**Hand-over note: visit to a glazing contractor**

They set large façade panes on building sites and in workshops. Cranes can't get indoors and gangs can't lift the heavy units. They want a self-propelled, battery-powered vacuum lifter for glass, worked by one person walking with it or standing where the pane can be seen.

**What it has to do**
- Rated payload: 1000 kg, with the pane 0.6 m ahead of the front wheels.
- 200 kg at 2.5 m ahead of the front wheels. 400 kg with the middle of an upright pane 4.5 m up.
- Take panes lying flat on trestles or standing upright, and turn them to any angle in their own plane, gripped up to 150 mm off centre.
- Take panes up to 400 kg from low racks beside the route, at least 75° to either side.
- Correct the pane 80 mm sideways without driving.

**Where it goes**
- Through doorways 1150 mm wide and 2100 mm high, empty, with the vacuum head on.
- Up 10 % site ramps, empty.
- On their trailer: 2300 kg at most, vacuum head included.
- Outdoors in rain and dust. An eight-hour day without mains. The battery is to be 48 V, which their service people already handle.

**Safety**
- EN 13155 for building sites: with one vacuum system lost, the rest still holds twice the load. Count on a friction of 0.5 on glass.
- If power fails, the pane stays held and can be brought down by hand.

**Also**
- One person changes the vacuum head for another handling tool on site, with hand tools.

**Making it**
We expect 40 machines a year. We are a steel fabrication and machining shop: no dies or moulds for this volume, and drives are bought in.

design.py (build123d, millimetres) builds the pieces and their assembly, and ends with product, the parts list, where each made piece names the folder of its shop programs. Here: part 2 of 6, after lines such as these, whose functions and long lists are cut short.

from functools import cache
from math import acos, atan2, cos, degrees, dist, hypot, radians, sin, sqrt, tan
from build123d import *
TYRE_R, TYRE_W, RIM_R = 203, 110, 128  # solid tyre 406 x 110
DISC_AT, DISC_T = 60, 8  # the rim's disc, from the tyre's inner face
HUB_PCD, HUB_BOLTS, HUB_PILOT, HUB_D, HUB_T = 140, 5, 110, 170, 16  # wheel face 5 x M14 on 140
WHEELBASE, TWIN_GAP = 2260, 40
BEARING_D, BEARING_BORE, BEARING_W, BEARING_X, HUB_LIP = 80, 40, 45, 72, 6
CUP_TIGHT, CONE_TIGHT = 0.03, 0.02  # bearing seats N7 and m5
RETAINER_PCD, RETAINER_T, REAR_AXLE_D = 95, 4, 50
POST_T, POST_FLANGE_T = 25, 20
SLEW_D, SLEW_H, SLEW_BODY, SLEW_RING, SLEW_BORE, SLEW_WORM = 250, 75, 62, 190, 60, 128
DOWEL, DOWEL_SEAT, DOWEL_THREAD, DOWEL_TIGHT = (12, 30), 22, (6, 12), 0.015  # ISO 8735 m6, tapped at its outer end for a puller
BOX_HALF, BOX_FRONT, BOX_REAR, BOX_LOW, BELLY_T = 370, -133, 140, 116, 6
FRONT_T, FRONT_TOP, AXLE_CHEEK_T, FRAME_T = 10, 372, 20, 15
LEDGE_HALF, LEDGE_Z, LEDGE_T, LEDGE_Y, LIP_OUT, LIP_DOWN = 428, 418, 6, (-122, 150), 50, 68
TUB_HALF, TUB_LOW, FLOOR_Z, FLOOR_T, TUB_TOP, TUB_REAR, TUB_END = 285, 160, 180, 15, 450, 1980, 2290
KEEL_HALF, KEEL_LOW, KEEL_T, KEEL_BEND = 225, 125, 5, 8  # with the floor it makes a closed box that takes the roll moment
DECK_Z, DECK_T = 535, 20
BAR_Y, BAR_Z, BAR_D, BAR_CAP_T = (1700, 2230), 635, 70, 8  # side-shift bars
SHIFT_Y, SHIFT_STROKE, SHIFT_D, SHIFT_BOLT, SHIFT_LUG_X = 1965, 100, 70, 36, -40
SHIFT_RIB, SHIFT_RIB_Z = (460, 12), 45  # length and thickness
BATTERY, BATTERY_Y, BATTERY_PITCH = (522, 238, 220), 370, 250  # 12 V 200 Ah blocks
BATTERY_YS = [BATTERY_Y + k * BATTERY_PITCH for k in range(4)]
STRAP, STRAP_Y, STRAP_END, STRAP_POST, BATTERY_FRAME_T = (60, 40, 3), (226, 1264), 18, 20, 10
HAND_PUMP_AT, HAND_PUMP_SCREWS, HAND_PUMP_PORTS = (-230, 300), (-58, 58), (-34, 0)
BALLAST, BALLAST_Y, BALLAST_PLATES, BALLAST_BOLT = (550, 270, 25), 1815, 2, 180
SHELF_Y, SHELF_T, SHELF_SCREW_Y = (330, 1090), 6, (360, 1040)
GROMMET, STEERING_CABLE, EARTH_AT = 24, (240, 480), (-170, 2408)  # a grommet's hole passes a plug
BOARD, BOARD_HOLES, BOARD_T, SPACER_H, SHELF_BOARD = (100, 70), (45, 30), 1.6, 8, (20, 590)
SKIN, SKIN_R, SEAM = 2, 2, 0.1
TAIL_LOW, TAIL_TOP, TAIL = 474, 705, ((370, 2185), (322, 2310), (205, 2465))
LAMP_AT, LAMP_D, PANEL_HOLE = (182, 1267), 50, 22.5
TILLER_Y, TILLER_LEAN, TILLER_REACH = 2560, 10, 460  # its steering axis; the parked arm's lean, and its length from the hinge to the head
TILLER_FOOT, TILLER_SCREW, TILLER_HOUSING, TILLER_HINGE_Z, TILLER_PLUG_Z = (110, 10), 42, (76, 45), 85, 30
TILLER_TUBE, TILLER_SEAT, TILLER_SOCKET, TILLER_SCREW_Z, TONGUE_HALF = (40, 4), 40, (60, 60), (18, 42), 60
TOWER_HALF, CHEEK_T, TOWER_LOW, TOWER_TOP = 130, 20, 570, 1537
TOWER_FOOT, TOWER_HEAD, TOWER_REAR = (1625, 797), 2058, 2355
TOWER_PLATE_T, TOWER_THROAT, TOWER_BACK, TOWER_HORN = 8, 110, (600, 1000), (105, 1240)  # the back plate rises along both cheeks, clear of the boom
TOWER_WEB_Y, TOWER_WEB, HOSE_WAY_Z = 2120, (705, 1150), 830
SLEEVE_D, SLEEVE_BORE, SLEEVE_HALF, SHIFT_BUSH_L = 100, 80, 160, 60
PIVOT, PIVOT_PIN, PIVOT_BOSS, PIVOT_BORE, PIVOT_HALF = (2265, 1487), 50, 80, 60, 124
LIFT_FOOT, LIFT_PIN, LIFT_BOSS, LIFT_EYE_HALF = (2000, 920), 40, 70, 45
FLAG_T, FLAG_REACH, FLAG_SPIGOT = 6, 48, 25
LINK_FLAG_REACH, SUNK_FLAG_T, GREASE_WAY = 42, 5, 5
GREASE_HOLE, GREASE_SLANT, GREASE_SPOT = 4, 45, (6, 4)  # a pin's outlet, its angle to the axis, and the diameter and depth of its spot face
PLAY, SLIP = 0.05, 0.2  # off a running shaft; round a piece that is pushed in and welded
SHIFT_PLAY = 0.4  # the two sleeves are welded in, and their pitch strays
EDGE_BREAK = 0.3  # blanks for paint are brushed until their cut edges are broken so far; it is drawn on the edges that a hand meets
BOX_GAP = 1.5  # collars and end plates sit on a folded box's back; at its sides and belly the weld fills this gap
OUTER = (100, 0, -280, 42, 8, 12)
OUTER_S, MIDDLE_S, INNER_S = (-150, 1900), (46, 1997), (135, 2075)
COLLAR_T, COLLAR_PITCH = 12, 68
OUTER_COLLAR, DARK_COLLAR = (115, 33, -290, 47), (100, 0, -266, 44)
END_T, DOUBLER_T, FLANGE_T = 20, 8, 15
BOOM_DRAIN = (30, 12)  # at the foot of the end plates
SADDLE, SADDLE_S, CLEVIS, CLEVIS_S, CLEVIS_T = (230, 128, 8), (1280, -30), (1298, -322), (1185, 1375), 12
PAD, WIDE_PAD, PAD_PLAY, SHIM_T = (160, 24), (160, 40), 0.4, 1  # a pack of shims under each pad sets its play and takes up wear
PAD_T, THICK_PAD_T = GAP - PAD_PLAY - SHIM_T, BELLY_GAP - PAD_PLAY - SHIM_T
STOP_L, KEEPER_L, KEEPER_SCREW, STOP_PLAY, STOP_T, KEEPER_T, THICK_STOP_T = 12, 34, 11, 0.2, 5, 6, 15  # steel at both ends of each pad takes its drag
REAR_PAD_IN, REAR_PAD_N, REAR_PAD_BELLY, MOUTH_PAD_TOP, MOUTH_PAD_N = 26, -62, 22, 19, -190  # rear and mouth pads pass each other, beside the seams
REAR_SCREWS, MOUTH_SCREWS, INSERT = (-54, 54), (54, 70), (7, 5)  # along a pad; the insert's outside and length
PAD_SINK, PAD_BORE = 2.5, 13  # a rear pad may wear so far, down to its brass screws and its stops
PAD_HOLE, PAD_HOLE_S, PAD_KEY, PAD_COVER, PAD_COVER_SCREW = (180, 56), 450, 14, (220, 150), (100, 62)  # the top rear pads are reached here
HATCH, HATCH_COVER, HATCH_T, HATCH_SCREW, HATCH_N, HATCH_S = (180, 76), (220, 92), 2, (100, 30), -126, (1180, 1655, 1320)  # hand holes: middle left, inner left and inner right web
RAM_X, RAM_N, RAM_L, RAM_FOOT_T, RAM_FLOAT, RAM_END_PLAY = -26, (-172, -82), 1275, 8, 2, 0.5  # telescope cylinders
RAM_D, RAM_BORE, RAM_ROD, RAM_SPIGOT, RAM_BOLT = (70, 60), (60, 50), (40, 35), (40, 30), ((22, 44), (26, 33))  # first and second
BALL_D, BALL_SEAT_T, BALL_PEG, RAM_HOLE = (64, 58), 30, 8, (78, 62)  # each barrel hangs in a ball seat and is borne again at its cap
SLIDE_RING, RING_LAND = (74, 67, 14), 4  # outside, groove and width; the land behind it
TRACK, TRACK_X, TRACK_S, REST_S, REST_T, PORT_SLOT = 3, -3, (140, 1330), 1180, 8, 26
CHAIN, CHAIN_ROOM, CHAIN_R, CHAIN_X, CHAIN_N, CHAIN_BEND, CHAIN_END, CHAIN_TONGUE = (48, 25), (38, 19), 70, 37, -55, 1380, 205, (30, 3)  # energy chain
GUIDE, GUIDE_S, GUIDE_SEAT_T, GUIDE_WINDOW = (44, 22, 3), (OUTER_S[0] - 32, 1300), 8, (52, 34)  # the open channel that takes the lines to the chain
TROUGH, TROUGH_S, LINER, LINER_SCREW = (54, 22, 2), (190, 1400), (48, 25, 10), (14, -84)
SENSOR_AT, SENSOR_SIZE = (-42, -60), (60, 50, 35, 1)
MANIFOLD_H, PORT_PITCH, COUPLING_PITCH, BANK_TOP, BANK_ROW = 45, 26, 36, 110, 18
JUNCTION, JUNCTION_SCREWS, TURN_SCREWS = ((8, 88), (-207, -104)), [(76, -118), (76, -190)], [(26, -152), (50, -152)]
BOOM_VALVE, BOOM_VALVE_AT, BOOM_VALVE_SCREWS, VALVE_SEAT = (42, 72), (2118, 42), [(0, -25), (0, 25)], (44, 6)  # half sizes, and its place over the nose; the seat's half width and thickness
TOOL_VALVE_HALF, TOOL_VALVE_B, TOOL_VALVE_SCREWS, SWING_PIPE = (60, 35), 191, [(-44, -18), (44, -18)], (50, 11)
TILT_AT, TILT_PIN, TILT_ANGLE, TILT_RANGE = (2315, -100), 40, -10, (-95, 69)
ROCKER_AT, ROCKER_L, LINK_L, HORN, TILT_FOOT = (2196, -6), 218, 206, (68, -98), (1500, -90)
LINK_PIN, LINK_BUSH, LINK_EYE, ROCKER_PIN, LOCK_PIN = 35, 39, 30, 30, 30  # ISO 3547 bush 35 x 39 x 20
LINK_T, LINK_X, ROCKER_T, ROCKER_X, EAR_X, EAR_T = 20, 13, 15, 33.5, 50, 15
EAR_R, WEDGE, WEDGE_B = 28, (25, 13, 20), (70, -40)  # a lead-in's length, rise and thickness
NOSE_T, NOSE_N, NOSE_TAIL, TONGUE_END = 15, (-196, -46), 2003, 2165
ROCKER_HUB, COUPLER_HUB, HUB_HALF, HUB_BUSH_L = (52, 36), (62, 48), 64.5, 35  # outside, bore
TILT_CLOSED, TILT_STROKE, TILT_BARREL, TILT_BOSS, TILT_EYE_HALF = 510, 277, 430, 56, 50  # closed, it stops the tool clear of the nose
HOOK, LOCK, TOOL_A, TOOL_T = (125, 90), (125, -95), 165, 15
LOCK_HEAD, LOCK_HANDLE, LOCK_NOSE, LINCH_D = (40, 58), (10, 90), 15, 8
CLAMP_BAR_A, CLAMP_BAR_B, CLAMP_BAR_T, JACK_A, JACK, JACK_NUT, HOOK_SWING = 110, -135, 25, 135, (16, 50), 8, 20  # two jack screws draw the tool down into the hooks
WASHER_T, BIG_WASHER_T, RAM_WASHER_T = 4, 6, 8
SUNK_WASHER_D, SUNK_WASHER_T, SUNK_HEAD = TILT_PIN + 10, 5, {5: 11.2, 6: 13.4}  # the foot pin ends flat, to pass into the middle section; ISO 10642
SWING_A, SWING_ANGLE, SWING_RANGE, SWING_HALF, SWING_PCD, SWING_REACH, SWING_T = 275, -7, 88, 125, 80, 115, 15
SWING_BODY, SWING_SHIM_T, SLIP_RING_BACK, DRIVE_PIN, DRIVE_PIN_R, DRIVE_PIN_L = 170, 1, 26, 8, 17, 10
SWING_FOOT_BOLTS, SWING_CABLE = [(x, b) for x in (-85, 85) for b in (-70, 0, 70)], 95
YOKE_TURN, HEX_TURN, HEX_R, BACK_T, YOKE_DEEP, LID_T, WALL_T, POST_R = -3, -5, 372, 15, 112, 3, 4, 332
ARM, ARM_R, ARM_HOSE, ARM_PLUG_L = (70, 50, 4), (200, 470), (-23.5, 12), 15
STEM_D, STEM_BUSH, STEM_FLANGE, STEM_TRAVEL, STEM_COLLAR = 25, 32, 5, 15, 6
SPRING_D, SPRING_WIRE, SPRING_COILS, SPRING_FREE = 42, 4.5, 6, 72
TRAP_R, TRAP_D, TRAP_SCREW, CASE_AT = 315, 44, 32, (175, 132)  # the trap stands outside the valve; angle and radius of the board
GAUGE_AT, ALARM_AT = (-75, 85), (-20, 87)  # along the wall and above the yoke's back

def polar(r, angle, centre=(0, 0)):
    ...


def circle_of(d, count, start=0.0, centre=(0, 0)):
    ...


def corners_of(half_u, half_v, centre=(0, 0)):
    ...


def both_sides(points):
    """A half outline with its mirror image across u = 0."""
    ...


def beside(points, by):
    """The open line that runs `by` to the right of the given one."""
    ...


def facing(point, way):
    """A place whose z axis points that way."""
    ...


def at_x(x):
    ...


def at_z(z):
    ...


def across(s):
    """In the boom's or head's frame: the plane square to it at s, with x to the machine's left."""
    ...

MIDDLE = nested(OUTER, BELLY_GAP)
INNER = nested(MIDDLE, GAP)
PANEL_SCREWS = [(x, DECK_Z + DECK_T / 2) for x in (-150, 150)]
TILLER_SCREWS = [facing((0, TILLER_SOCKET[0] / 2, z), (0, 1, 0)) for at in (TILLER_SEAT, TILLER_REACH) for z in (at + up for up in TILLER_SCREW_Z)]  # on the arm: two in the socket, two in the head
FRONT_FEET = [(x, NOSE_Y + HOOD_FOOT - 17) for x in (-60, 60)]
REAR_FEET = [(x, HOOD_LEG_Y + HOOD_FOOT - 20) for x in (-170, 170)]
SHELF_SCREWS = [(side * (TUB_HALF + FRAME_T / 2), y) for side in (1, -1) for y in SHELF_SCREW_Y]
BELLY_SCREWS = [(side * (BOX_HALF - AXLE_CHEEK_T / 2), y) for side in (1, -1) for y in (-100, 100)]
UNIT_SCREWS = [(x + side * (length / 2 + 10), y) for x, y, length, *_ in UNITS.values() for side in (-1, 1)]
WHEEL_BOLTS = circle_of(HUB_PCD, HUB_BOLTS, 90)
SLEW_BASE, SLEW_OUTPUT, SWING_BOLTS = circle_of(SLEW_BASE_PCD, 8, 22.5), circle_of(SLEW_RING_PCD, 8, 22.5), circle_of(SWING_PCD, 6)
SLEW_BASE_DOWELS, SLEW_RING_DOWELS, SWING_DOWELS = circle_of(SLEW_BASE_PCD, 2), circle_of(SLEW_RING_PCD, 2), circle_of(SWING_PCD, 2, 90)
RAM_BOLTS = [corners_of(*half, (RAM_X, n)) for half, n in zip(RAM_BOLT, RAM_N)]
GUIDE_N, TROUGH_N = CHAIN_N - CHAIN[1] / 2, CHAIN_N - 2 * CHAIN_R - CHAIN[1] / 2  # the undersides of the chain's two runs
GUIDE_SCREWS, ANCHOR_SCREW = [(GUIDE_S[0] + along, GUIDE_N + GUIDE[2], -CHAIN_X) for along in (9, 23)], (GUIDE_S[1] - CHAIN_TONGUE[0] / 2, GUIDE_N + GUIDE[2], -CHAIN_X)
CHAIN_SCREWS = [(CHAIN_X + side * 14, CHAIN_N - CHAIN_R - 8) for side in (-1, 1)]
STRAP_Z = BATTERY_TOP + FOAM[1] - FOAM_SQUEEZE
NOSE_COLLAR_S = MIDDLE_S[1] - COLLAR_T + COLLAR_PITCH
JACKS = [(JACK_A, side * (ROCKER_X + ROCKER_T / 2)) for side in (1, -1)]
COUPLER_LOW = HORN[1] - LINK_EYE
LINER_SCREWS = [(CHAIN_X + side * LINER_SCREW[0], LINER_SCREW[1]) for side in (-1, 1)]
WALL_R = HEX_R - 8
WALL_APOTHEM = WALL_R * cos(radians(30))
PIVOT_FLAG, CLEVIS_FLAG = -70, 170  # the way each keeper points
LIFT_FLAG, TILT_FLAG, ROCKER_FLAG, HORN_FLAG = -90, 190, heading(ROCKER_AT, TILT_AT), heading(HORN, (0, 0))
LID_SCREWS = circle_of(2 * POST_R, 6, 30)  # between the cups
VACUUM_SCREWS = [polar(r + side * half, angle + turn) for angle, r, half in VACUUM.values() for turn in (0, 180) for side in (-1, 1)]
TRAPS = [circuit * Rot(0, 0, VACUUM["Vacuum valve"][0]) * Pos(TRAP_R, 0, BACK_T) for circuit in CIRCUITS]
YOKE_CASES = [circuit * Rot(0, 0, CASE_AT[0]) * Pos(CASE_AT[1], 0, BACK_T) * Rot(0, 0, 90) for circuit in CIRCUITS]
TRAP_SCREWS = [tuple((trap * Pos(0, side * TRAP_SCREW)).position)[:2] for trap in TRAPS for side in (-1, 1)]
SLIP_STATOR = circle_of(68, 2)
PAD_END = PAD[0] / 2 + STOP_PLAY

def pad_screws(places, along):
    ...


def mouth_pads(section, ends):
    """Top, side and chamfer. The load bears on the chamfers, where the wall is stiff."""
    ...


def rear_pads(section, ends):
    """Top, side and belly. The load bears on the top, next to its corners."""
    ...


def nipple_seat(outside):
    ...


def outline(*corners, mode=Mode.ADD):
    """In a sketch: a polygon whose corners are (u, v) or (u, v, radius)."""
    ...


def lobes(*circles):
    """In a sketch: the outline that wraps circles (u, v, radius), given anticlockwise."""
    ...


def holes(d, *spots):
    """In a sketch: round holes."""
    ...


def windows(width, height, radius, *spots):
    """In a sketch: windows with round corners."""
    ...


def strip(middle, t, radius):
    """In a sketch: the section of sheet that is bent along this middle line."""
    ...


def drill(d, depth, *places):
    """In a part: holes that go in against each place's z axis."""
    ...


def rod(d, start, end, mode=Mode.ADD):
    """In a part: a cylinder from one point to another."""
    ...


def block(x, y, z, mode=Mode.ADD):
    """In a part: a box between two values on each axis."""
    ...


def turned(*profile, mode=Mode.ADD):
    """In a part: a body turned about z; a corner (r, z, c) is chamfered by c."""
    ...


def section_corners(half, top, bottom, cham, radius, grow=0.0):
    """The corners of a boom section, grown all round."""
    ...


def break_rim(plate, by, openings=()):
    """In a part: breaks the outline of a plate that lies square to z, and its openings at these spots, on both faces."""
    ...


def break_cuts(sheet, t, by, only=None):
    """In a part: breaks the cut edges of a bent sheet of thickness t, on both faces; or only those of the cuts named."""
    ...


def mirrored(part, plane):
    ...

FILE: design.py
def make_rear_bulkhead(broken=EDGE_BREAK):
    with BuildPart() as plate:
        with BuildSketch():
            outline(*both_sides([(KEEL_HALF, KEEL_LOW, KEEL_BEND + KEEL_T), (KEEL_HALF, TUB_LOW), (TUB_HALF, TUB_LOW), (TUB_HALF, DECK_Z + DECK_T)]))
            holes(GROMMET, STEERING_CABLE)
            windows(PORT_PITCH, PORT_PITCH + HAND_PUMP_PORTS[1] - HAND_PUMP_PORTS[0], 12, (HAND_PUMP_AT[0], HAND_PUMP_AT[1] + sum(HAND_PUMP_PORTS) / 2))
            holes(8, *((HAND_PUMP_AT[0], HAND_PUMP_AT[1] + up) for up in HAND_PUMP_SCREWS))
        extrude(amount=FRAME_T)
        break_rim(plate, broken)
    return plate.part


def make_tail_deck(broken=EDGE_BREAK):
    """Its tongue reaches through the tail panel and carries the tiller."""
    end = TAIL[2][1] - SKIN
    with BuildPart() as deck:
        with BuildSketch():
            outline(*both_sides([(TUB_HALF, TUB_REAR), (TUB_HALF, TUB_END + 30, 20), (180, end), (TONGUE_HALF, end), (TONGUE_HALF, TILLER_Y + TONGUE_HALF, 15)]))
            holes(8, *corners_of(TILLER_SCREW, TILLER_SCREW, (0, TILLER_Y)))
            holes(13.5, *((x, WHEELBASE + y) for x, y in SLEW_BASE))
            holes(6, EARTH_AT)
        extrude(amount=DECK_T)
        break_rim(deck, broken)
        drill(6, 16, *(facing((x, end, DECK_T / 2), (0, 1, 0)) for x, _ in PANEL_SCREWS))
    return deck.part


def make_ledge(broken=EDGE_BREAK):
    front, rear = LEDGE_Y
    line = [(front - LIP_OUT, LEDGE_Z - LIP_DOWN), (front, LEDGE_Z), (rear, LEDGE_Z), (rear + LIP_OUT, LEDGE_Z - LIP_DOWN)]
    with BuildPart() as ledge:
        with BuildSketch(Plane.YZ):
            strip(beside(line, LEDGE_T / 2), LEDGE_T, 8)
        extrude(amount=LEDGE_HALF, both=True)
        for tip, root in (line[:2], line[:1:-1]):
            up = Vector(0, *root) - Vector(0, *tip)
            with BuildSketch(Plane((0, *tip), (1, 0, 0), Vector(1, 0, 0).cross(up))):
                for side in (-1, 1):
                    outline((side * LEDGE_HALF, 0), (side * LEDGE_HALF, 32), (side * (LEDGE_HALF - 24), 0))
            extrude(amount=LEDGE_T, both=True, mode=Mode.SUBTRACT)
        break_cuts(ledge, LEDGE_T, broken)
        drill(6, LEDGE_T, *(Pos(*p, LEDGE_Z) for p in FRONT_FEET))
    return ledge.part


def make_belly_plate(broken=EDGE_BREAK):
    with BuildPart() as plate:
        with BuildSketch():
            outline(*both_sides([(BOX_HALF, BOX_FRONT + 6, 5), (BOX_HALF, BOX_REAR, 5)]))
            holes(9, *BELLY_SCREWS)
        extrude(amount=BELLY_T)
        break_rim(plate, broken)
    return plate.part


def make_ballast_plate():
    with BuildPart() as plate:
        with BuildSketch():
            RectangleRounded(*BALLAST[:2], 20)
            holes(18, (-BALLAST_BOLT, 0), (BALLAST_BOLT, 0))
        extrude(amount=BALLAST[2])
    return plate.part


def make_battery_frame():
    with BuildPart() as frame:
        with BuildSketch():
            outline(*both_sides([(TUB_HALF - 10, y + side * (BATTERY[1] / 2 + 12), 10) for y, side in ((BATTERY_YS[0], -1), (BATTERY_YS[-1], 1))]))
            windows(BATTERY[0] + 1, BATTERY[1] + 1, 10, *((0, y) for y in BATTERY_YS))
        extrude(amount=BATTERY_FRAME_T)
    return frame.part


def make_battery_strap():
    """A tube that is screwed down on two posts, which pass through its lower wall. Its foam strip then presses on each battery with about 400 N."""
    length = STRAP_Y[1] - STRAP_Y[0]
    with BuildPart() as strap:
        box_tube(STRAP, length + 2 * STRAP_END)
        for d, side in ((11, 1), (STRAP_POST + 2, -1)):
            drill(d, STRAP[2], *(facing((0, side * STRAP[1] / 2, STRAP_END + along), (0, side, 0)) for along in (0, length)))
    return strap.part


def make_strap_post():
    height = STRAP_Z + STRAP[1] - STRAP[2] - FLOOR_Z
    with BuildPart() as post:
        Cylinder(STRAP_POST / 2, height, align=(Align.CENTER, Align.CENTER, Align.MIN))
        drill(10, 28, Pos(0, 0, height))
    return post.part


def make_shelf():
    with BuildPart() as shelf:
        with BuildSketch():
            outline(*both_sides([(TUB_HALF + FRAME_T + 6, y, 10) for y in SHELF_Y]))
            holes(9, *SHELF_SCREWS)
            holes(6, *REAR_FEET)
            holes(5, *UNIT_SCREWS)
            holes(3, *corners_of(*BOARD_HOLES, SHELF_BOARD))
        extrude(amount=SHELF_T)
    return shelf.part


# ---------------------------------------------------------------- steering
def make_steering_flange():
    with BuildPart() as flange:
        with BuildSketch():
            Circle(SLEW_RING / 2)
            holes(13.5, *SLEW_OUTPUT)
        extrude(amount=POST_FLANGE_T)
    return flange.part


def make_steering_post():
    top = DECK_Z - SLEW_H - POST_FLANGE_T - TYRE_R
    with BuildPart() as post:
        with BuildSketch():
            lobes((0, 0, 55), (82, top, 0), (-82, top, 0))
            holes(REAR_AXLE_D + 2 * SLIP, (0, 0))
        extrude(amount=POST_T)
    return post.part


def make_rear_axle():
    end, r = BEARING_X + BEARING_W - 0.5, (BEARING_BORE + CONE_TIGHT) / 2
    with BuildPart() as axle:
        turned((0, -end), (r, -end, 1), (r, -BEARING_X), (REAR_AXLE_D / 2, -BEARING_X, 0.5), (REAR_AXLE_D / 2, BEARING_X, 0.5), (r, BEARING_X), (r, end, 1), (0, end))
        drill(12, 28, facing((0, 0, end), (0, 0, 1)), facing((0, 0, -end), (0, 0, -1)))
    return axle.part


def make_rear_hub():
    """z = 0 at the shoulder that the bearing stops on."""
    face, pilot, seat = TWIN_GAP + DISC_AT - BEARING_X, HUB_PILOT / 2 - 0.1, (BEARING_D - CUP_TIGHT) / 2
    with BuildPart() as hub:
        turned((34, -HUB_LIP, 0.5), (50, -HUB_LIP, 1), (50, face - HUB_T), (HUB_D / 2, face - HUB_T, 1), (HUB_D / 2, face, 1), (pilot, face), (pilot, BEARING_W, 1),
               (seat, BEARING_W, 0.5), (seat, 0), (34, 0))
        drill(14, HUB_T, *(Pos(*p, face) for p in WHEEL_BOLTS))
        drill(6, 16, *(Pos(*p, BEARING_W) for p in circle_of(RETAINER_PCD, 4)))
    return hub.part


def make_bearing_retainer():
    with BuildPart() as ring:
        with BuildSketch():
            Circle(HUB_PILOT / 2 - 0.5)
            holes(68, (0, 0))
            holes(6.6, *circle_of(RETAINER_PCD, 4))
        extrude(amount=RETAINER_T)
    return ring.part


def make_tiller_arm():
    """z = 0 on the floor of its socket. Two screws at each end draw it against the wall of its seat, and the head's cable runs inside."""
    d, wall = TILLER_TUBE
    length = TILLER_REACH + TILLER_SOCKET[1] - TILLER_SEAT
    with BuildPart() as arm:
        rod(d, (0, 0, 0), (0, 0, length))
        rod(d - 2 * wall, (0, 0, 0), (0, 0, length), Mode.SUBTRACT)
        drill(6, TILLER_SOCKET[0] / 2, *(Pos(0, 0, -TILLER_SEAT) * screw for screw in TILLER_SCREWS))
    return arm.part


# ---------------------------------------------------------------- pins, bushes and washers
def washer(d, hole, t):
    with BuildPart() as part:
        with BuildSketch():
            Circle(d / 2)
            holes(hole, (0, 0))
        extrude(amount=t)
    return part.part


def make_pin_washer():
    return washer(44, 9, WASHER_T)


def make_large_washer():
    return washer(60, 13.5, BIG_WASHER_T)


def make_ram_washer():
    return washer(56, 17.5, RAM_WASHER_T)


def make_sunk_washer():
    with BuildPart() as part:
        Cylinder(SUNK_WASHER_D / 2, SUNK_WASHER_T, align=(Align.CENTER, Align.CENTER, Align.MIN))
        with Locations((0, 0, SUNK_WASHER_T)):
            CounterSinkHole(3.3, SUNK_HEAD[6] / 2, counter_sink_angle=90)
    return part.part


def make_bar_cap():
    return washer(90, 13.5, BAR_CAP_T)


def grease_outlet(d, at):
    """The mouth of a pin's slanted hole, the hole's length to the axis, and where the way along the axis ends."""
    slant = radians(GREASE_SLANT)
    return Pos(d / 2, 0, at) * Rot(0, GREASE_SLANT, 0), d / 2 / sin(slant), at - d / 2 / tan(slant) + GREASE_WAY


def flagged_pin(d, grip, thread, flag_t=FLAG_T, grease=0):
    """z = 0 at the shoulder. The keeper is welded on the spigot, so that the pin can't turn, and an end washer is screwed to the tip.
    A nipple in the spigot greases the pin at z = grease, through a way along the axis and a slanted hole, which starts on a spot face."""
    r, spigot = (d - PLAY) / 2, FLAG_SPIGOT / 2
    with BuildPart() as pin:
        turned((0, -flag_t), (spigot, -flag_t, 1), (spigot, 0), (r, 0), (r, grip, 1), (0, grip))
        drill(thread, 2.25 * thread + 1, Pos(0, 0, grip))
        if grease:
            drill(6, 10, facing((0, 0, -flag_t), (0, 0, -1)))
            mouth, to_axis, way_end = grease_outlet(d, grease)
            drill(GREASE_WAY, flag_t + way_end, facing((0, 0, -flag_t), (0, 0, -1)))
            drill(GREASE_SPOT[0], 2 * GREASE_SPOT[1], mouth * Pos(0, 0, GREASE_SPOT[1]))
            drill(GREASE_HOLE, to_axis, mouth)
    return pin.part


CLEVIS_HALF = LIFT_EYE_HALF + 1 + CLEVIS_T
LINK_GRIP, LOCK_GRIP, TAIL_GRIP, NOSE_GRIP, TOWER_GRIP, CLEVIS_GRIP = (
    2 * half + 0.5 for half in (ROCKER_X + ROCKER_T, EAR_X + EAR_T, INNER[0], INNER[0] + NOSE_T, TOWER_HALF + CHEEK_T, CLEVIS_HALF))
PIVOT_GREASE, CLEVIS_GREASE, LINCH_AT, HANDLE_AT = 82, 45, LOCK_GRIP + LINCH_D / 2, 10 - LOCK_HEAD[1]  # along each pin


def make_link_pin():
    return flagged_pin(LINK_PIN, LINK_GRIP, 8)


def make_tilt_foot_pin():
    return flagged_pin(TILT_PIN, TAIL_GRIP, 6, SUNK_FLAG_T)


def make_rocker_pin():
    return flagged_pin(ROCKER_PIN, NOSE_GRIP, 8)


def make_tilt_pin():
    return flagged_pin(TILT_PIN, NOSE_GRIP, 12)


def make_lift_foot_pin():
    return flagged_pin(LIFT_PIN, TOWER_GRIP, 6)


def make_pivot_pin():
    return flagged_pin(PIVOT_PIN, TOWER_GRIP, 12, grease=PIVOT_GREASE)


def make_clevis_pin():
    return flagged_pin(LIFT_PIN, CLEVIS_GRIP, 12, grease=CLEVIS_GREASE)


def lock_pin_blank():
    r, head, tip = (LOCK_PIN - PLAY) / 2, LOCK_HEAD[0] / 2, LINCH_AT + LINCH_D + LOCK_NOSE
    with BuildPart() as pin:
        turned((0, -LOCK_HEAD[1]), (head, -LOCK_HEAD[1], 1), (head, 0), (r, 0), (r, tip - LOCK_NOSE), (r - 4, tip - 1), (r - 5, tip), (0, tip))
    return pin.part


def make_lock_pin():
    """z = 0 under the head, which has a cross handle; a linch pin goes through behind the tapered nose."""
    with BuildPart() as pin:
        add(lock_pin_blank())
        for d, z in ((LOCK_HANDLE[0], HANDLE_AT), (LINCH_D + 0.5, LINCH_AT)):
            drill(d, LOCK_HEAD[0], facing((0, LOCK_HEAD[0] / 2, z), (0, 1, 0)))
    return pin.part


def keeper(head, tail, reach, t, hole):
    """In a part: the flag of a pin; one screw through its tail holds it to the plate."""
    with BuildSketch() as flag:
        lobes((0, 0, head), (reach, 0, tail))
        holes(FLAG_SPIGOT + 2 * SLIP, (0, 0))
        holes(hole, (reach, 0))
    extrude(flag.sketch, amount=t)


def make_pin_keeper():
    with BuildPart() as flag:
        keeper(30, 15, FLAG_REACH, FLAG_T, 11)
    return flag.part


def make_link_keeper():
    with BuildPart() as flag:
        keeper(23, 11, LINK_FLAG_REACH, FLAG_T, 9)
    return flag.part


def make_sunk_keeper():
    with BuildPart() as flag:
        keeper(25, 12, FLAG_REACH, SUNK_FLAG_T, 6.6)
        with Locations((FLAG_REACH, 0, SUNK_FLAG_T)):
            CounterSinkHole(3.3, SUNK_HEAD[6] / 2, counter_sink_angle=90)
    return flag.part


def bush(bore, outside, length, flange=0, flange_t=0):
    """Pressed in to z = 0, where its flange lies. The bore closes to its size as the bush goes in."""
    tight = 0.06 if outside < 40 else 0.08
    r, bore = (outside + tight) / 2, bore + tight
    head = [(r, 0), (flange / 2, 0), (flange / 2, flange_t, 0.5), (bore / 2, flange_t, 0.5)] if flange else [(r, 0, 0.5), (bore / 2, 0, 0.5)]
    with BuildPart() as part:
        turned((bore / 2, -length, 0.5), (r, -length, 0.5), *head)
    return part.part


def make_shift_bush():
    return bush(BAR_D + SHIFT_PLAY, SLEEVE_BORE, SHIFT_BUSH_L, 92, 5)


def make_pivot_bush():
    return bush(PIVOT_PIN, PIVOT_BORE, 50, 76, TOWER_HALF - PIVOT_HALF - 0.5)


def make_rocker_bush():
    return bush(ROCKER_PIN, ROCKER_HUB[1], HUB_BUSH_L, 48, INNER[0] - HUB_HALF - 0.5)


def make_coupler_bush():
    return bush(TILT_PIN, COUPLER_HUB[1], HUB_BUSH_L, 60, INNER[0] - HUB_HALF - 0.5)


def make_link_bush():
    with BuildPart() as part:
        turned((LINK_PIN / 2, -LINK_T, 0.3), (LINK_BUSH / 2 + 0.02, -LINK_T, 0.6), (LINK_BUSH / 2 + 0.02, 0, 0.6), (LINK_PIN / 2, 0, 0.3))
    return part.part


def make_stem_bush():
    return bush(STEM_D, STEM_BUSH, ARM[1], SPRING_D + 4, STEM_FLANGE)


def sleeve(outside, bore, end, start=0):
    with BuildPart() as part:
        turned((bore / 2, start, 0.5), (outside / 2, start, 1), (outside / 2, end, 1), (bore / 2, end, 0.5))
    return part.part


def greased_tube(outside, bore, half):
    """A nipple feeds the room between its two bushes."""
    with BuildPart() as tube:
        add(sleeve(outside, bore, half, -half))
        drill(6, outside / 2, nipple_seat(outside))
    return tube.part


def make_shift_sleeve():
    return greased_tube(SLEEVE_D, SLEEVE_BORE, SLEEVE_HALF)


def make_pivot_boss():
    return sleeve(PIVOT_BOSS, PIVOT_BORE, PIVOT_HALF, -PIVOT_HALF)


def make_rocker_hub():
    return greased_tube(*ROCKER_HUB, HUB_HALF)


def make_coupler_hub():
    return greased_tube(*COUPLER_HUB, HUB_HALF)


def make_lift_boss():
    return sleeve(LIFT_BOSS, LIFT_PIN, TOWER_HALF + CHEEK_T - LIFT_EYE_HALF - 1)


def make_tilt_boss():
    return sleeve(TILT_BOSS, TILT_PIN, INNER[0] - TILT_EYE_HALF - 1)


def make_link_spacer():
    return sleeve(LINK_PIN + 12, LINK_PIN + 2 * SLIP, 2 * LINK_X - 1)


# ---------------------------------------------------------------- tower
def make_shift_bar():
    half, r = TUB_HALF + FRAME_T, (BAR_D - PLAY) / 2
    with BuildPart() as bar:
        turned((0, -half), (r, -half, 1), (r, half, 1), (0, half))
        drill(12, 28, facing((0, 0, half), (0, 0, 1)), facing((0, 0, -half), (0, 0, -1)))
    return bar.part


def make_tower_cheek(broken=EDGE_BREAK):
    with BuildPart() as cheek:
        with BuildSketch():
            outline((TOWER_FOOT[0], TOWER_LOW, 20), (TOWER_REAR, TOWER_LOW, 20), (TOWER_REAR, TOWER_TOP, 15), (TOWER_HEAD, TOWER_TOP, 15), (*TOWER_FOOT, 40))
            holes(PIVOT_PIN, PIVOT)
            holes(10, polar(FLAG_REACH, PIVOT_FLAG, PIVOT), polar(FLAG_REACH, LIFT_FLAG, LIFT_FOOT))
            holes(LIFT_BOSS + 2 * SLIP, LIFT_FOOT)
            holes(SLEEVE_D + 2 * SLIP, *((y, BAR_Z) for y in BAR_Y))
            holes(SHIFT_D + 10, (SHIFT_Y, BAR_Z))  # passage for the shift cylinder
        extrude(amount=CHEEK_T)
        break_rim(cheek, broken)
    return cheek.part


def make_tower_front(broken=EDGE_BREAK):
    """v runs up the cheeks' sloping edge."""
    length = dist(TOWER_FOOT, (TOWER_HEAD, TOWER_TOP)) - 15
    with BuildPart() as plate:
        with BuildSketch():
            outline(*both_sides([(TOWER_HALF, 15), (TOWER_HALF, length), (TOWER_THROAT, length), (TOWER_THROAT, 160, 10), (55, 70, 10)]))
        extrude(amount=TOWER_PLATE_T)
        break_rim(plate, broken)
    return plate.part


def make_tower_back(broken=EDGE_BREAK):
    with BuildPart() as plate:
        with BuildSketch():
            low, high = TOWER_BACK
            outline(*both_sides([(TOWER_HALF, low), (TOWER_HALF, TOWER_HORN[1]), (*TOWER_HORN, 10), (TOWER_HORN[0], high, 30)]))
        extrude(amount=TOWER_PLATE_T)
        break_rim(plate, broken)
    return plate.part


def make_tower_web():
    with BuildPart() as plate:
        with BuildSketch():
            outline(*both_sides([(TOWER_HALF, z) for z in TOWER_WEB]))
            windows(180, 60, 15, (0, HOSE_WAY_Z))  # way for the hoses
        extrude(amount=TOWER_PLATE_T)
    return plate.part


def make_shift_lug():
    with BuildPart() as lug:
        with BuildSketch():
            lobes(*((y, BAR_Z, SLEEVE_D / 2 + 13) for y in BAR_Y))
            holes(SLEEVE_D + 2 * SLIP, *((y, BAR_Z) for y in BAR_Y))
            holes(17.5, (SHIFT_Y, BAR_Z))
        extrude(amount=FRAME_T)
    return lug.part


def make_shift_rib():
    """Two of these box the lug to the right cheek."""
    with BuildPart() as rib:
        with BuildSketch():
            Rectangle(TOWER_HALF + SHIFT_LUG_X, SHIFT_RIB[0])
        extrude(amount=SHIFT_RIB[1])
    return rib.part

# ---------------------------------------------------------------- boom
def shell(section, start, end):
    """In a part: the right half of a boom section, welded to the left one along its back and belly; the seams are ground flush."""
    half, top, bottom, cham, t, radius = section
    line = [(top, 0), (top, half), (bottom + cham, half), (bottom, half - cham), (bottom, 0)]
    with BuildSketch(at_x(start)) as profile:
        strip(beside(line, -t / 2), t, radius)
    extrude(profile.sketch, amount=end - start, dir=(1, 0, 0))


def mouth_holes(section, ends):
    """In a part: holes for the screws of the mouth pads and of their keepers."""
    drill(6.6, section[4], *pad_screws(mouth_pads(section, ends), MOUTH_SCREWS))
    drill(8.5, section[4], *pad_screws(mouth_pads(section, ends), [PAD_END + KEEPER_SCREW]))


def hand_hole(section, s):
    """In a part: an opening in the web, with tapped holes for its cover."""
    with BuildSketch(at_z(section[0])) as hole:
        with Locations((s, HATCH_N)):
            RectangleRounded(*HATCH, 30)
    extrude(hole.sketch, amount=-section[4], mode=Mode.SUBTRACT)
    drill(6, section[4], *((*p, section[0]) for p in corners_of(*HATCH_SCREW, (s, HATCH_N))))


def on_back(section):
    return Plane((PAD_HOLE_S, section[1], 0), (1, 0, 0), (0, 1, 0))


def pad_hole(section, *inside):
    """In a part: an opening in the back, between the tracks of the top rear pads of the sections inside, and ways for a key to their screws.
    With the boom's tip propped, a pad that stands here is unscrewed, pushed sideways and lifted out with its shims."""
    tracks = [half - REAR_PAD_IN for half, *_ in inside]
    with BuildSketch(on_back(section)) as hole:
        RectangleRounded(*PAD_HOLE, 20)
        with Locations(*((u, side * sum(tracks) / len(tracks)) for u in REAR_SCREWS for side in (-1, 1))):
            if tracks[1:]:
                SlotCenterToCenter(tracks[0] - tracks[1], PAD_KEY, rotation=90)
            else:
                Circle(PAD_KEY / 2)
    extrude(hole.sketch, amount=-section[4], mode=Mode.SUBTRACT)


def make_right_outer_shell(broken=EDGE_BREAK):
    notch = PIVOT_BOSS / 2 + SLIP
    with BuildPart() as part:
        shell(OUTER, *OUTER_S)
        break_cuts(part, OUTER[4], broken, only=part.faces().filter_by(Plane.YZ))  # its two ends
        block((-notch, notch), (-notch, 0), (0, OUTER[0]), Mode.SUBTRACT)  # the pivot boss is welded in here, watertight
        mouth_holes(OUTER, OUTER_S)
        pad_hole(OUTER, MIDDLE, INNER)
        drill(6, OUTER[4], *(on_back(OUTER).location * Pos(*p) for p in corners_of(*PAD_COVER_SCREW)))
    return part.part


def middle_shell(broken, left):
    with BuildPart() as part:
        shell(MIDDLE, *MIDDLE_S)
        break_cuts(part, MIDDLE[4], broken, only=part.faces().filter_by(Plane.YZ))  # its two ends
        mouth_holes(MIDDLE, MIDDLE_S)
        drill(5, MIDDLE[4], *pad_screws(rear_pads(MIDDLE, MIDDLE_S), REAR_SCREWS))
        pad_hole(MIDDLE, INNER)
        if left:
            hand_hole(MIDDLE, HATCH_S[0])  # the turn block comes here as the boom runs out
    return part.part


def make_right_middle_shell(broken=EDGE_BREAK):
    return middle_shell(broken, left=False)


def inner_shell(left):
    half, t = INNER[0], INNER[4]
    with BuildPart() as part:
        shell(INNER, *INNER_S)
        block((INNER_S[1], TONGUE_END), (NOSE_N[0] + 6, NOSE_N[1] - 6), (half - t, half))  # the web runs on under the nose plate
        drill(5, t, *pad_screws(rear_pads(INNER, INNER_S), REAR_SCREWS))
        drill(TILT_BOSS + 2 * SLIP, t, Pos(*TILT_FOOT, half))
        if left:
            hand_hole(INNER, HATCH_S[1])  # at the tilt cylinder's valve
            drill(10, t, facing((ANCHOR_SCREW[0], INNER[1], CHAIN_X), (0, 1, 0)))  # a key reaches the chain's screw
        else:
            hand_hole(INNER, HATCH_S[2])  # at the second cylinder's ports
            drill(6, t, Pos(TILT_FOOT[0] - FLAG_REACH, TILT_FOOT[1], half))
    return part.part


def make_right_inner_shell():
    return inner_shell(left=False)


def make_left_outer_shell(broken=EDGE_BREAK):
    return mirrored(make_right_outer_shell(broken), Plane.XY)


def make_left_middle_shell(broken=EDGE_BREAK):
    return mirrored(middle_shell(broken, left=True), Plane.XY)


def make_left_inner_shell():
    return mirrored(inner_shell(left=True), Plane.XY)


def hole_cover(size, screws, broken):
    with BuildPart() as plate:
        with BuildSketch():
            RectangleRounded(*size, 10)
            holes(6.6, *corners_of(*screws))
        extrude(amount=HATCH_T)
        break_rim(plate, broken)
    return plate.part


def make_hatch_cover(broken=EDGE_BREAK):
    return hole_cover(HATCH_COVER, HATCH_SCREW, broken)


def make_pad_cover(broken=EDGE_BREAK):
    return hole_cover(PAD_COVER, PAD_COVER_SCREW, broken)


def collar(size, section, broken, plates=0):
    """It goes round a section, and round the plates of this thickness on the section's sides."""
    half, top, bottom, cham, t, radius = section
    with BuildPart() as part:
        with BuildSketch():
            outline(*section_corners(*size, 15))
            outline(*section_corners(half, top - BOX_GAP, bottom, cham, t + radius, BOX_GAP), mode=Mode.SUBTRACT)
            if plates:
                outline(*both_sides([(half + plates + BOX_GAP, NOSE_N[0]), (half + plates + BOX_GAP, NOSE_N[1] + BOX_GAP)]), mode=Mode.SUBTRACT)
        extrude(amount=COLLAR_T)
        break_rim(part, broken)
    return part.part


def make_outer_collar(broken=EDGE_BREAK):
    return collar(OUTER_COLLAR, OUTER, broken)


def make_middle_collar(broken=EDGE_BREAK):
    return collar(DARK_COLLAR, MIDDLE, broken)


def make_nose_collar(broken=EDGE_BREAK):
    return collar(DARK_COLLAR, INNER, broken, NOSE_T)


def end_outline(section):
    """In a sketch: the plate that shuts a section's rear end, but for a drain at its foot."""
    half, top, bottom, cham, t, radius = section
    outline(*section_corners(half, top + BOX_GAP, bottom, cham, t + radius, -t - BOX_GAP))
    windows(BOOM_DRAIN[0], 2 * BOOM_DRAIN[1], 4, (0, bottom + t))


def second_barrel_way(d):
    """In a sketch: a hole for the second barrel, open below for its pipe and hose ends."""
    holes(d, (RAM_X, RAM_N[1]))
    with Locations((RAM_X, RAM_N[1] - RAM_D[1] / 2)):
        Rectangle(PORT_SLOT, RAM_D[1], mode=Mode.SUBTRACT)


def make_outer_end_plate(broken=EDGE_BREAK):
    with BuildPart() as plate:
        with BuildSketch():
            end_outline(OUTER)
            holes(RAM_SPIGOT[0] + 2 * RAM_FLOAT, (RAM_X, RAM_N[0]))
            windows(*GUIDE_WINDOW, 3, (CHAIN_X, GUIDE_N - 0.5 + GUIDE_WINDOW[1] / 2))
            holes(8, *JUNCTION_SCREWS)
            holes(5, *((SENSOR_AT[0] + side * 40, SENSOR_AT[1]) for side in (-1, 1)))
        extrude(amount=END_T)
        break_rim(plate, broken)
    return plate.part


def make_middle_end_plate():
    with BuildPart() as plate:
        with BuildSketch():
            end_outline(MIDDLE)
            holes(RAM_HOLE[0], (RAM_X, RAM_N[0]))
            holes(10, *RAM_BOLTS[0])
            holes(RAM_SPIGOT[1] + 2 * RAM_FLOAT, (RAM_X, RAM_N[1]))
            windows(*GUIDE_WINDOW, 3, (CHAIN_X, GUIDE_N - 4 + GUIDE_WINDOW[1] / 2))
            holes(5, *LINER_SCREWS)
        extrude(amount=END_T)
    return plate.part


def make_inner_end_plate():
    """It is cut away above for the guide, and below for the first cylinder and the lines."""
    half, edge, sill, low, high = INNER[0], CHAIN_X - GUIDE_WINDOW[0] / 2, GUIDE_N - 4, TURN_SCREWS[0][1] - 13, RAM_N[0] + 30
    with BuildPart() as plate:
        with BuildSketch():
            end_outline(INNER)
            outline((edge, INNER[1]), (edge, sill, 4), (half, sill), (half, INNER[1]), mode=Mode.SUBTRACT)
            outline((half, low), (RAM_X, low), (RAM_X, high), (-half, high), (-half, INNER[2]), (half, INNER[2]), mode=Mode.SUBTRACT)
            holes(SLIDE_RING[0] + 8, (RAM_X, RAM_N[0]))
            second_barrel_way(RAM_HOLE[1])
            holes(10, *RAM_BOLTS[1])
            holes(8, *TURN_SCREWS)
            holes(5, *LINER_SCREWS)
            holes(5.5, *CHAIN_SCREWS)
        extrude(amount=END_T)
    return plate.part


def make_barrel_track():
    """An angle in the inner section, on which the first barrel's slide ring runs."""
    level, belly = RAM_N[0] - SLIDE_RING[0] / 2 - PAD_PLAY - TRACK / 2, INNER[2] + INNER[4]
    chamfer = INNER[0] - INNER[3] - INNER[4] * tan(radians(22.5)) + level - TRACK / 2 - belly
    with BuildPart() as track:
        with BuildSketch(across(TRACK_S[0])):
            strip([(SLIP - chamfer, level), (TRACK_X - TRACK / 2, level), (TRACK_X - TRACK / 2, belly)], TRACK, TRACK)
        extrude(amount=TRACK_S[1] - TRACK_S[0])
    return track.part


def make_barrel_rest():
    """It bears the second barrel near its cap."""
    wall, top, low, side = INNER[4] - INNER[0], INNER[1] - INNER[4], RAM_N[1] - 42, RAM_X + 37
    with BuildPart() as rest:
        with BuildSketch():
            outline((wall, low), (side, low, 10), (side, top), (wall + 12, top), (wall, top - 12))
            second_barrel_way(RAM_D[1] + 1)
        extrude(amount=REST_T)
    return rest.part


def make_valve_seat():
    """It stands on the nose collar and holds the boom valve in the open, over the rocker."""
    half, t = VALVE_SEAT
    foot, level = NOSE_COLLAR_S + COLLAR_T / 2, BOOM_VALVE_AT[1] - t / 2
    with BuildPart() as seat:
        with BuildSketch():
            strip([(foot, DARK_COLLAR[1]), (foot, level), (BOOM_VALVE_AT[0] + BOOM_VALVE[0] - 10, level)], t, 1.5 * t)
        extrude(amount=half, both=True)
        drill(8, t, *(facing((BOOM_VALVE_AT[0] + u, BOOM_VALVE_AT[1], v), (0, 1, 0)) for u, v in BOOM_VALVE_SCREWS))
    return seat.part


def box_tube(size, length):
    """In a part: rectangular tube along z."""
    w, h, t = size
    with BuildSketch() as section:
        RectangleRounded(w, h, 2 * t)
        RectangleRounded(w - 2 * t, h - 2 * t, t, mode=Mode.SUBTRACT)
    extrude(section.sketch, amount=length)


def channel(size, under, span):
    """In a part: a channel that is open above, in the chain's lane."""
    w, h, t = size
    with BuildSketch(across(span[0])) as section:
        strip([(CHAIN_X + u, under + v) for u, v in both_sides([((w - t) / 2, h), ((w - t) / 2, t / 2)])], t, t)
    extrude(section.sketch, amount=span[1] - span[0])


def make_hose_guide(broken=EDGE_BREAK):
    with BuildPart() as guide:
        channel(GUIDE, GUIDE_N, GUIDE_S)
        break_cuts(guide, GUIDE[2], broken)
        drill(6.6, GUIDE[2], *(facing(p, (0, 1, 0)) for p in GUIDE_SCREWS))
        drill(5, GUIDE[2], facing(ANCHOR_SCREW, (0, 1, 0)))
    return guide.part


def make_chain_trough():
    with BuildPart() as trough:
        channel(TROUGH, TROUGH_N - TROUGH[2], TROUGH_S)
    return trough.part


def make_guide_seat():
    with BuildPart() as seat:
        with BuildSketch():
            outline(*((s, z - CHAIN_X) for s, z in ((GUIDE_S[0], -22), (OUTER_S[0], -22), (OUTER_S[0], 22), (GUIDE_S[0], 22))))
            holes(6, *((s, z) for s, _, z in GUIDE_SCREWS))
        extrude(amount=GUIDE_SEAT_T)
    return seat.part


def make_guide_liner():
    """Guide and chain slide over its upper edge."""
    with BuildPart() as liner:
        with BuildSketch():
            with Locations((CHAIN_X, GUIDE_N - SLIP - LINER[1] / 2)):
                RectangleRounded(*LINER[:2], 3)
            holes(5.5, *LINER_SCREWS)
        extrude(amount=LINER[2])
    return liner.part


def make_pivot_doubler(broken=EDGE_BREAK):
    with BuildPart() as plate:
        with BuildSketch():
            lobes((0, 0, 50), (-80, -180, 25), (80, -180, 25))
            holes(PIVOT_BOSS + 2 * SLIP, (0, 0))
        extrude(amount=DOUBLER_T)
        break_rim(plate, broken)
    return plate.part


def make_saddle(broken=EDGE_BREAK):
    with BuildPart() as plate:
        with BuildSketch():
            RectangleRounded(*SADDLE[:2], 10)
        extrude(amount=SADDLE[2])
        break_rim(plate, broken)
    return plate.part


def make_clevis_lug(broken=EDGE_BREAK):
    root = OUTER[2] - SADDLE[2]
    with BuildPart() as lug:
        with BuildSketch():
            outline((CLEVIS_S[0], root), (CLEVIS_S[0], root - 12), (CLEVIS[0] - 20, CLEVIS[1] - 35, 30), (CLEVIS[0] + 25, CLEVIS[1] - 35, 25), (CLEVIS_S[1], root - 12), (CLEVIS_S[1], root))
            holes(LIFT_PIN, CLEVIS)
            holes(10, polar(FLAG_REACH, CLEVIS_FLAG, CLEVIS))
        extrude(amount=CLEVIS_T)
        break_rim(lug, broken)
    return lug.part


def wear_pad(size, t, sunk):
    """It runs on a greased track. A rear pad is kept on its seat by sunk screws; a mouth pad takes two heat-set inserts."""
    with BuildPart() as pad:
        with BuildSketch():
            Rectangle(*size)
        extrude(amount=t)
        with Locations(*((u, 0, t) for u in (REAR_SCREWS if sunk else MOUTH_SCREWS))):
            if sunk:
                Hole(PAD_BORE / 2, PAD_SINK)
                with Locations((0, 0, -PAD_SINK)):
                    CounterSinkHole(2.75, SUNK_HEAD[5] / 2, counter_sink_angle=90)
            else:
                Hole(INSERT[0] / 2)
    return pad.part


def make_rear_pad():
    return wear_pad(PAD, PAD_T, sunk=True)


def make_thick_rear_pad():
    return wear_pad(PAD, THICK_PAD_T, sunk=True)


def make_mouth_pad():
    return wear_pad(PAD, PAD_T, sunk=False)


def make_thick_mouth_pad():
    """It covers the whole flat of the middle section's chamfer."""
    return wear_pad(WIDE_PAD, THICK_PAD_T, sunk=False)


def pad_steel(size, t, hole=0, along=()):
    with BuildPart() as part:
        with BuildSketch():
            Rectangle(*size)
            if along:
                holes(hole, *((u, 0) for u in along))
        extrude(amount=t)
    return part.part


def make_pad_shim():
    return pad_steel(PAD, SHIM_T, 6.6, sorted({*REAR_SCREWS, *MOUTH_SCREWS}))


def make_wide_pad_shim():
    return pad_steel(WIDE_PAD, SHIM_T, 6.6, MOUTH_SCREWS)


def make_pad_stop():
    return pad_steel((STOP_L, PAD[1]), STOP_T)


def make_thick_pad_stop():
    return pad_steel((STOP_L, PAD[1]), THICK_STOP_T)


def make_pad_keeper():
    return pad_steel((KEEPER_L, PAD[1]), KEEPER_T, 8, [KEEPER_SCREW - KEEPER_L / 2])


def make_thick_pad_keeper():
    return pad_steel((KEEPER_L, WIDE_PAD[1]), THICK_STOP_T, 8, [KEEPER_SCREW - KEEPER_L / 2])


# ---------------------------------------------------------------- tilt linkage, coupler and swing bracket
def make_nose_plate(broken=EDGE_BREAK):
    """Its tail passes through the nose collar and laps the closed box of the inner section."""
    low, high = NOSE_N
    with BuildPart() as plate:
        with BuildSketch():
            lobes((INNER_S[1], low, 0), (TONGUE_END, low + 20, 20), (*TILT_AT, 45), (*ROCKER_AT, 38), (INNER_S[1], high, 0))
            outline((NOSE_TAIL, low, 15), (INNER_S[1], low), (INNER_S[1], high), (NOSE_TAIL, high, 15))
            holes(TILT_PIN, TILT_AT)
            holes(ROCKER_PIN, ROCKER_AT)
            holes(10, polar(FLAG_REACH, TILT_FLAG, TILT_AT), polar(FLAG_REACH, ROCKER_FLAG, ROCKER_AT))
        extrude(amount=NOSE_T)
        break_rim(plate, broken)
    return plate.part


def make_rocker_plate(broken=EDGE_BREAK):
    with BuildPart() as plate:
        with BuildSketch():
            lobes((0, 0, 36), (ROCKER_L, 0, LINK_EYE))
            holes(ROCKER_HUB[0] + 2 * SLIP, (0, 0))
            holes(LINK_PIN, (ROCKER_L, 0))
            holes(8, (ROCKER_L - LINK_FLAG_REACH, 0))
        extrude(amount=ROCKER_T)
        break_rim(plate, broken)
    return plate.part


def make_tilt_link(broken=EDGE_BREAK):
    with BuildPart() as link:
        with BuildSketch() as shape:
            outline((0, -21), (LINK_L, -21), (LINK_L, 21), (0, 21))
            with Locations((0, 0), (LINK_L, 0)):
                Circle(LINK_EYE)
            fillet(shape.vertices().filter_by(lambda v: abs(abs(v.Y) - 21) < 0.01), 30)
            holes(LINK_BUSH, (0, 0), (LINK_L, 0))
        extrude(amount=LINK_T)
        break_rim(link, broken)
    return link.part


def make_coupler_plate(broken=EDGE_BREAK):
    """With the tool on the hook and its plate against this one's front edge, the lock holes are in line. A jack screw bears on the lower edge."""
    slot = LOCK_PIN + 2 * SLIP
    with BuildPart() as plate:
        with BuildSketch():
            lobes((0, 0, 41), (*HORN, LINK_EYE), (TOOL_A - 8, COUPLER_LOW + 8, 8), (TOOL_A - 20, HOOK[1], 20), (HOOK[0] - 27, HOOK[1] + 12, 8))
            holes(COUPLER_HUB[0] + 2 * SLIP, (0, 0))
            holes(LINK_PIN, HORN)
            holes(8, polar(LINK_FLAG_REACH, HORN_FLAG, HORN))
            holes(LOCK_PIN + SLIP, LOCK)
            with Locations((HOOK[0], HOOK[1] + SLIP + slot)):
                SlotCenterToCenter(2 * slot, slot, rotation=90, mode=Mode.SUBTRACT)
        extrude(amount=ROCKER_T)
        break_rim(plate, broken)
    return plate.part


def make_coupler_web():
    with BuildPart() as web:
        with BuildSketch():
            Rectangle(2 * ROCKER_X, 110)
        extrude(amount=COLLAR_T)
    return web.part


def make_tool_plate(broken=EDGE_BREAK):
    with BuildPart() as plate:
        with BuildSketch():
            outline(*both_sides([(102, CLAMP_BAR_B - CLAMP_BAR_T, 20), (102, 125, 20), (TOOL_VALVE_HALF[0], TOOL_VALVE_B + TOOL_VALVE_HALF[1], 10)]))
            holes(13.5, *SWING_FOOT_BOLTS)
            holes(8, *((x, TOOL_VALVE_B + b) for x, b in TOOL_VALVE_SCREWS))
        extrude(amount=TOOL_T)
        break_rim(plate, broken)
    return plate.part


def make_tool_ear(broken=EDGE_BREAK):
    with BuildPart() as ear:
        with BuildSketch():
            lobes((*HOOK, EAR_R), (*LOCK, EAR_R), (CLAMP_BAR_A, CLAMP_BAR_B, 0), (TOOL_A, CLAMP_BAR_B, 0), (TOOL_A, HOOK[1] + EAR_R, 0))
            holes(LOCK_PIN + SLIP, HOOK, LOCK)
        extrude(amount=EAR_T)
        break_rim(ear, broken)
    return ear.part


def make_clamp_bar(broken=EDGE_BREAK):
    """It joins the ears under the coupler. Its two jack screws, at 30 kN each, seat the hook bar and take the tool's roll without play."""
    with BuildPart() as bar:
        with BuildSketch():
            outline(*((a, side * (EAR_X + EAR_T)) for a, side in ((CLAMP_BAR_A, -1), (TOOL_A, -1), (TOOL_A, 1), (CLAMP_BAR_A, 1))))
            holes(JACK[0], *JACKS)
        extrude(amount=CLAMP_BAR_T)
        break_rim(bar, broken)
    return bar.part


def make_ear_wedge():
    """It stands on an ear's rear edge and leads the coupler in."""
    length, rise, t = WEDGE
    with BuildPart() as wedge:
        with BuildSketch():
            outline((0, 0), (0, EAR_T), (-length, EAR_T), (-length, rise))
        extrude(amount=t / 2, both=True)
    return wedge.part


def make_hook_bar():
    half = EAR_X + EAR_T + 4
    with BuildPart() as bar:
        turned((0, -half), (LOCK_PIN / 2, -half, 1), (LOCK_PIN / 2, half, 1), (0, half))
    return bar.part


def make_swing_arm(broken=EDGE_BREAK):
    with BuildPart() as arm:
        with BuildSketch():
            lobes((0, 0, 70), (SWING_REACH, -70, 0), (SWING_REACH, 70, 0))
            holes(13.5, *SWING_BOLTS)
            holes(DOWEL[0], *SWING_DOWELS)
            holes(GROMMET, (SWING_CABLE, 0))
        extrude(amount=SWING_T)
        break_rim(arm, broken)
    return arm.part


def make_swing_shim():
    """A pack of these fills what the welded fork leaves at each end of the actuator's shaft."""
    with BuildPart() as shim:
        with BuildSketch():
            Circle(62)
            holes(13.5, *SWING_BOLTS, *SWING_DOWELS)
        extrude(amount=SWING_SHIM_T)
    return shim.part


def make_swing_plate(broken=EDGE_BREAK):
    with BuildPart() as plate:
        with BuildSketch():
            outline(*both_sides([(80, -150, 10), (120, -90, 20), (120, 90, 20), (80, 150, 10)]))
            holes(13.5, *SLEW_BASE)
            holes(DOWEL[0], *SLEW_BASE_DOWELS)
            holes(52, (0, 0))
            holes(5, *SLIP_STATOR)
        extrude(amount=SWING_T)
        break_rim(plate, broken)
    return plate.part


# ---------------------------------------------------------------- vacuum yoke
def hexagon():
    outline(*((*p, 6) for p in circle_of(2 * HEX_R, 6, 30 + HEX_TURN)))


def make_yoke_back(broken=EDGE_BREAK):
    with BuildPart() as plate:
        with BuildSketch():
            hexagon()
            holes(13.5, *SLEW_OUTPUT)
            holes(DOWEL[0], *SLEW_RING_DOWELS)
            holes(20, (0, 0))
            windows(DRIVE_PIN + 2 * SLIP, DRIVE_PIN_R + 2 * DRIVE_PIN, 1, (0, DRIVE_PIN_R / 2))  # the slip ring's drive pin floats in this fork
            holes(TRAP_D + 1, *(tuple(trap.position)[:2] for trap in TRAPS))
        extrude(amount=BACK_T)
        break_rim(plate, broken)
        drill(5, 10, *(Pos(*p, BACK_T) for p in VACUUM_SCREWS + TRAP_SCREWS))
        drill(3, 8, *(case * Pos(*p) for case in YOKE_CASES for p in corners_of(*BOARD_HOLES)))
    return plate.part


def make_yoke_lid(broken=EDGE_BREAK):
    with BuildPart() as lid:
        with BuildSketch():
            hexagon()
            holes(6.6, *LID_SCREWS)
        extrude(amount=LID_T)
        break_rim(lid, broken)
    return lid.part


def make_yoke_wall(broken=EDGE_BREAK):
    """Three sides of the box, each notched for an arm."""
    line = [polar(WALL_R, a) for a in (-90, -30, 30, 90)]
    short = WALL_T / 2 * tan(radians(30)) + SEAM
    line[0], line[3] = polar(short, 30, line[0]), polar(short, -30, line[3])
    with BuildPart() as wall:
        with BuildSketch():
            strip(line, WALL_T, WALL_T)
        extrude(amount=YOKE_DEEP - BACK_T)
        break_cuts(wall, WALL_T, broken)
        with Locations(*(Rot(0, 0, a) * Pos(WALL_APOTHEM, -WALL_APOTHEM * tan(radians(HEX_TURN))) for a in (-60, 0, 60))):
            Box(3 * WALL_T, ARM[0] + 1.2, ARM[1], align=(Align.CENTER, Align.CENTER, Align.MIN), mode=Mode.SUBTRACT)
        drill(PANEL_HOLE, WALL_T, *(facing((WALL_APOTHEM + WALL_T / 2, u, z - BACK_T), (1, 0, 0)) for u, z in (GAUGE_AT, ALARM_AT)))
    return wall.part
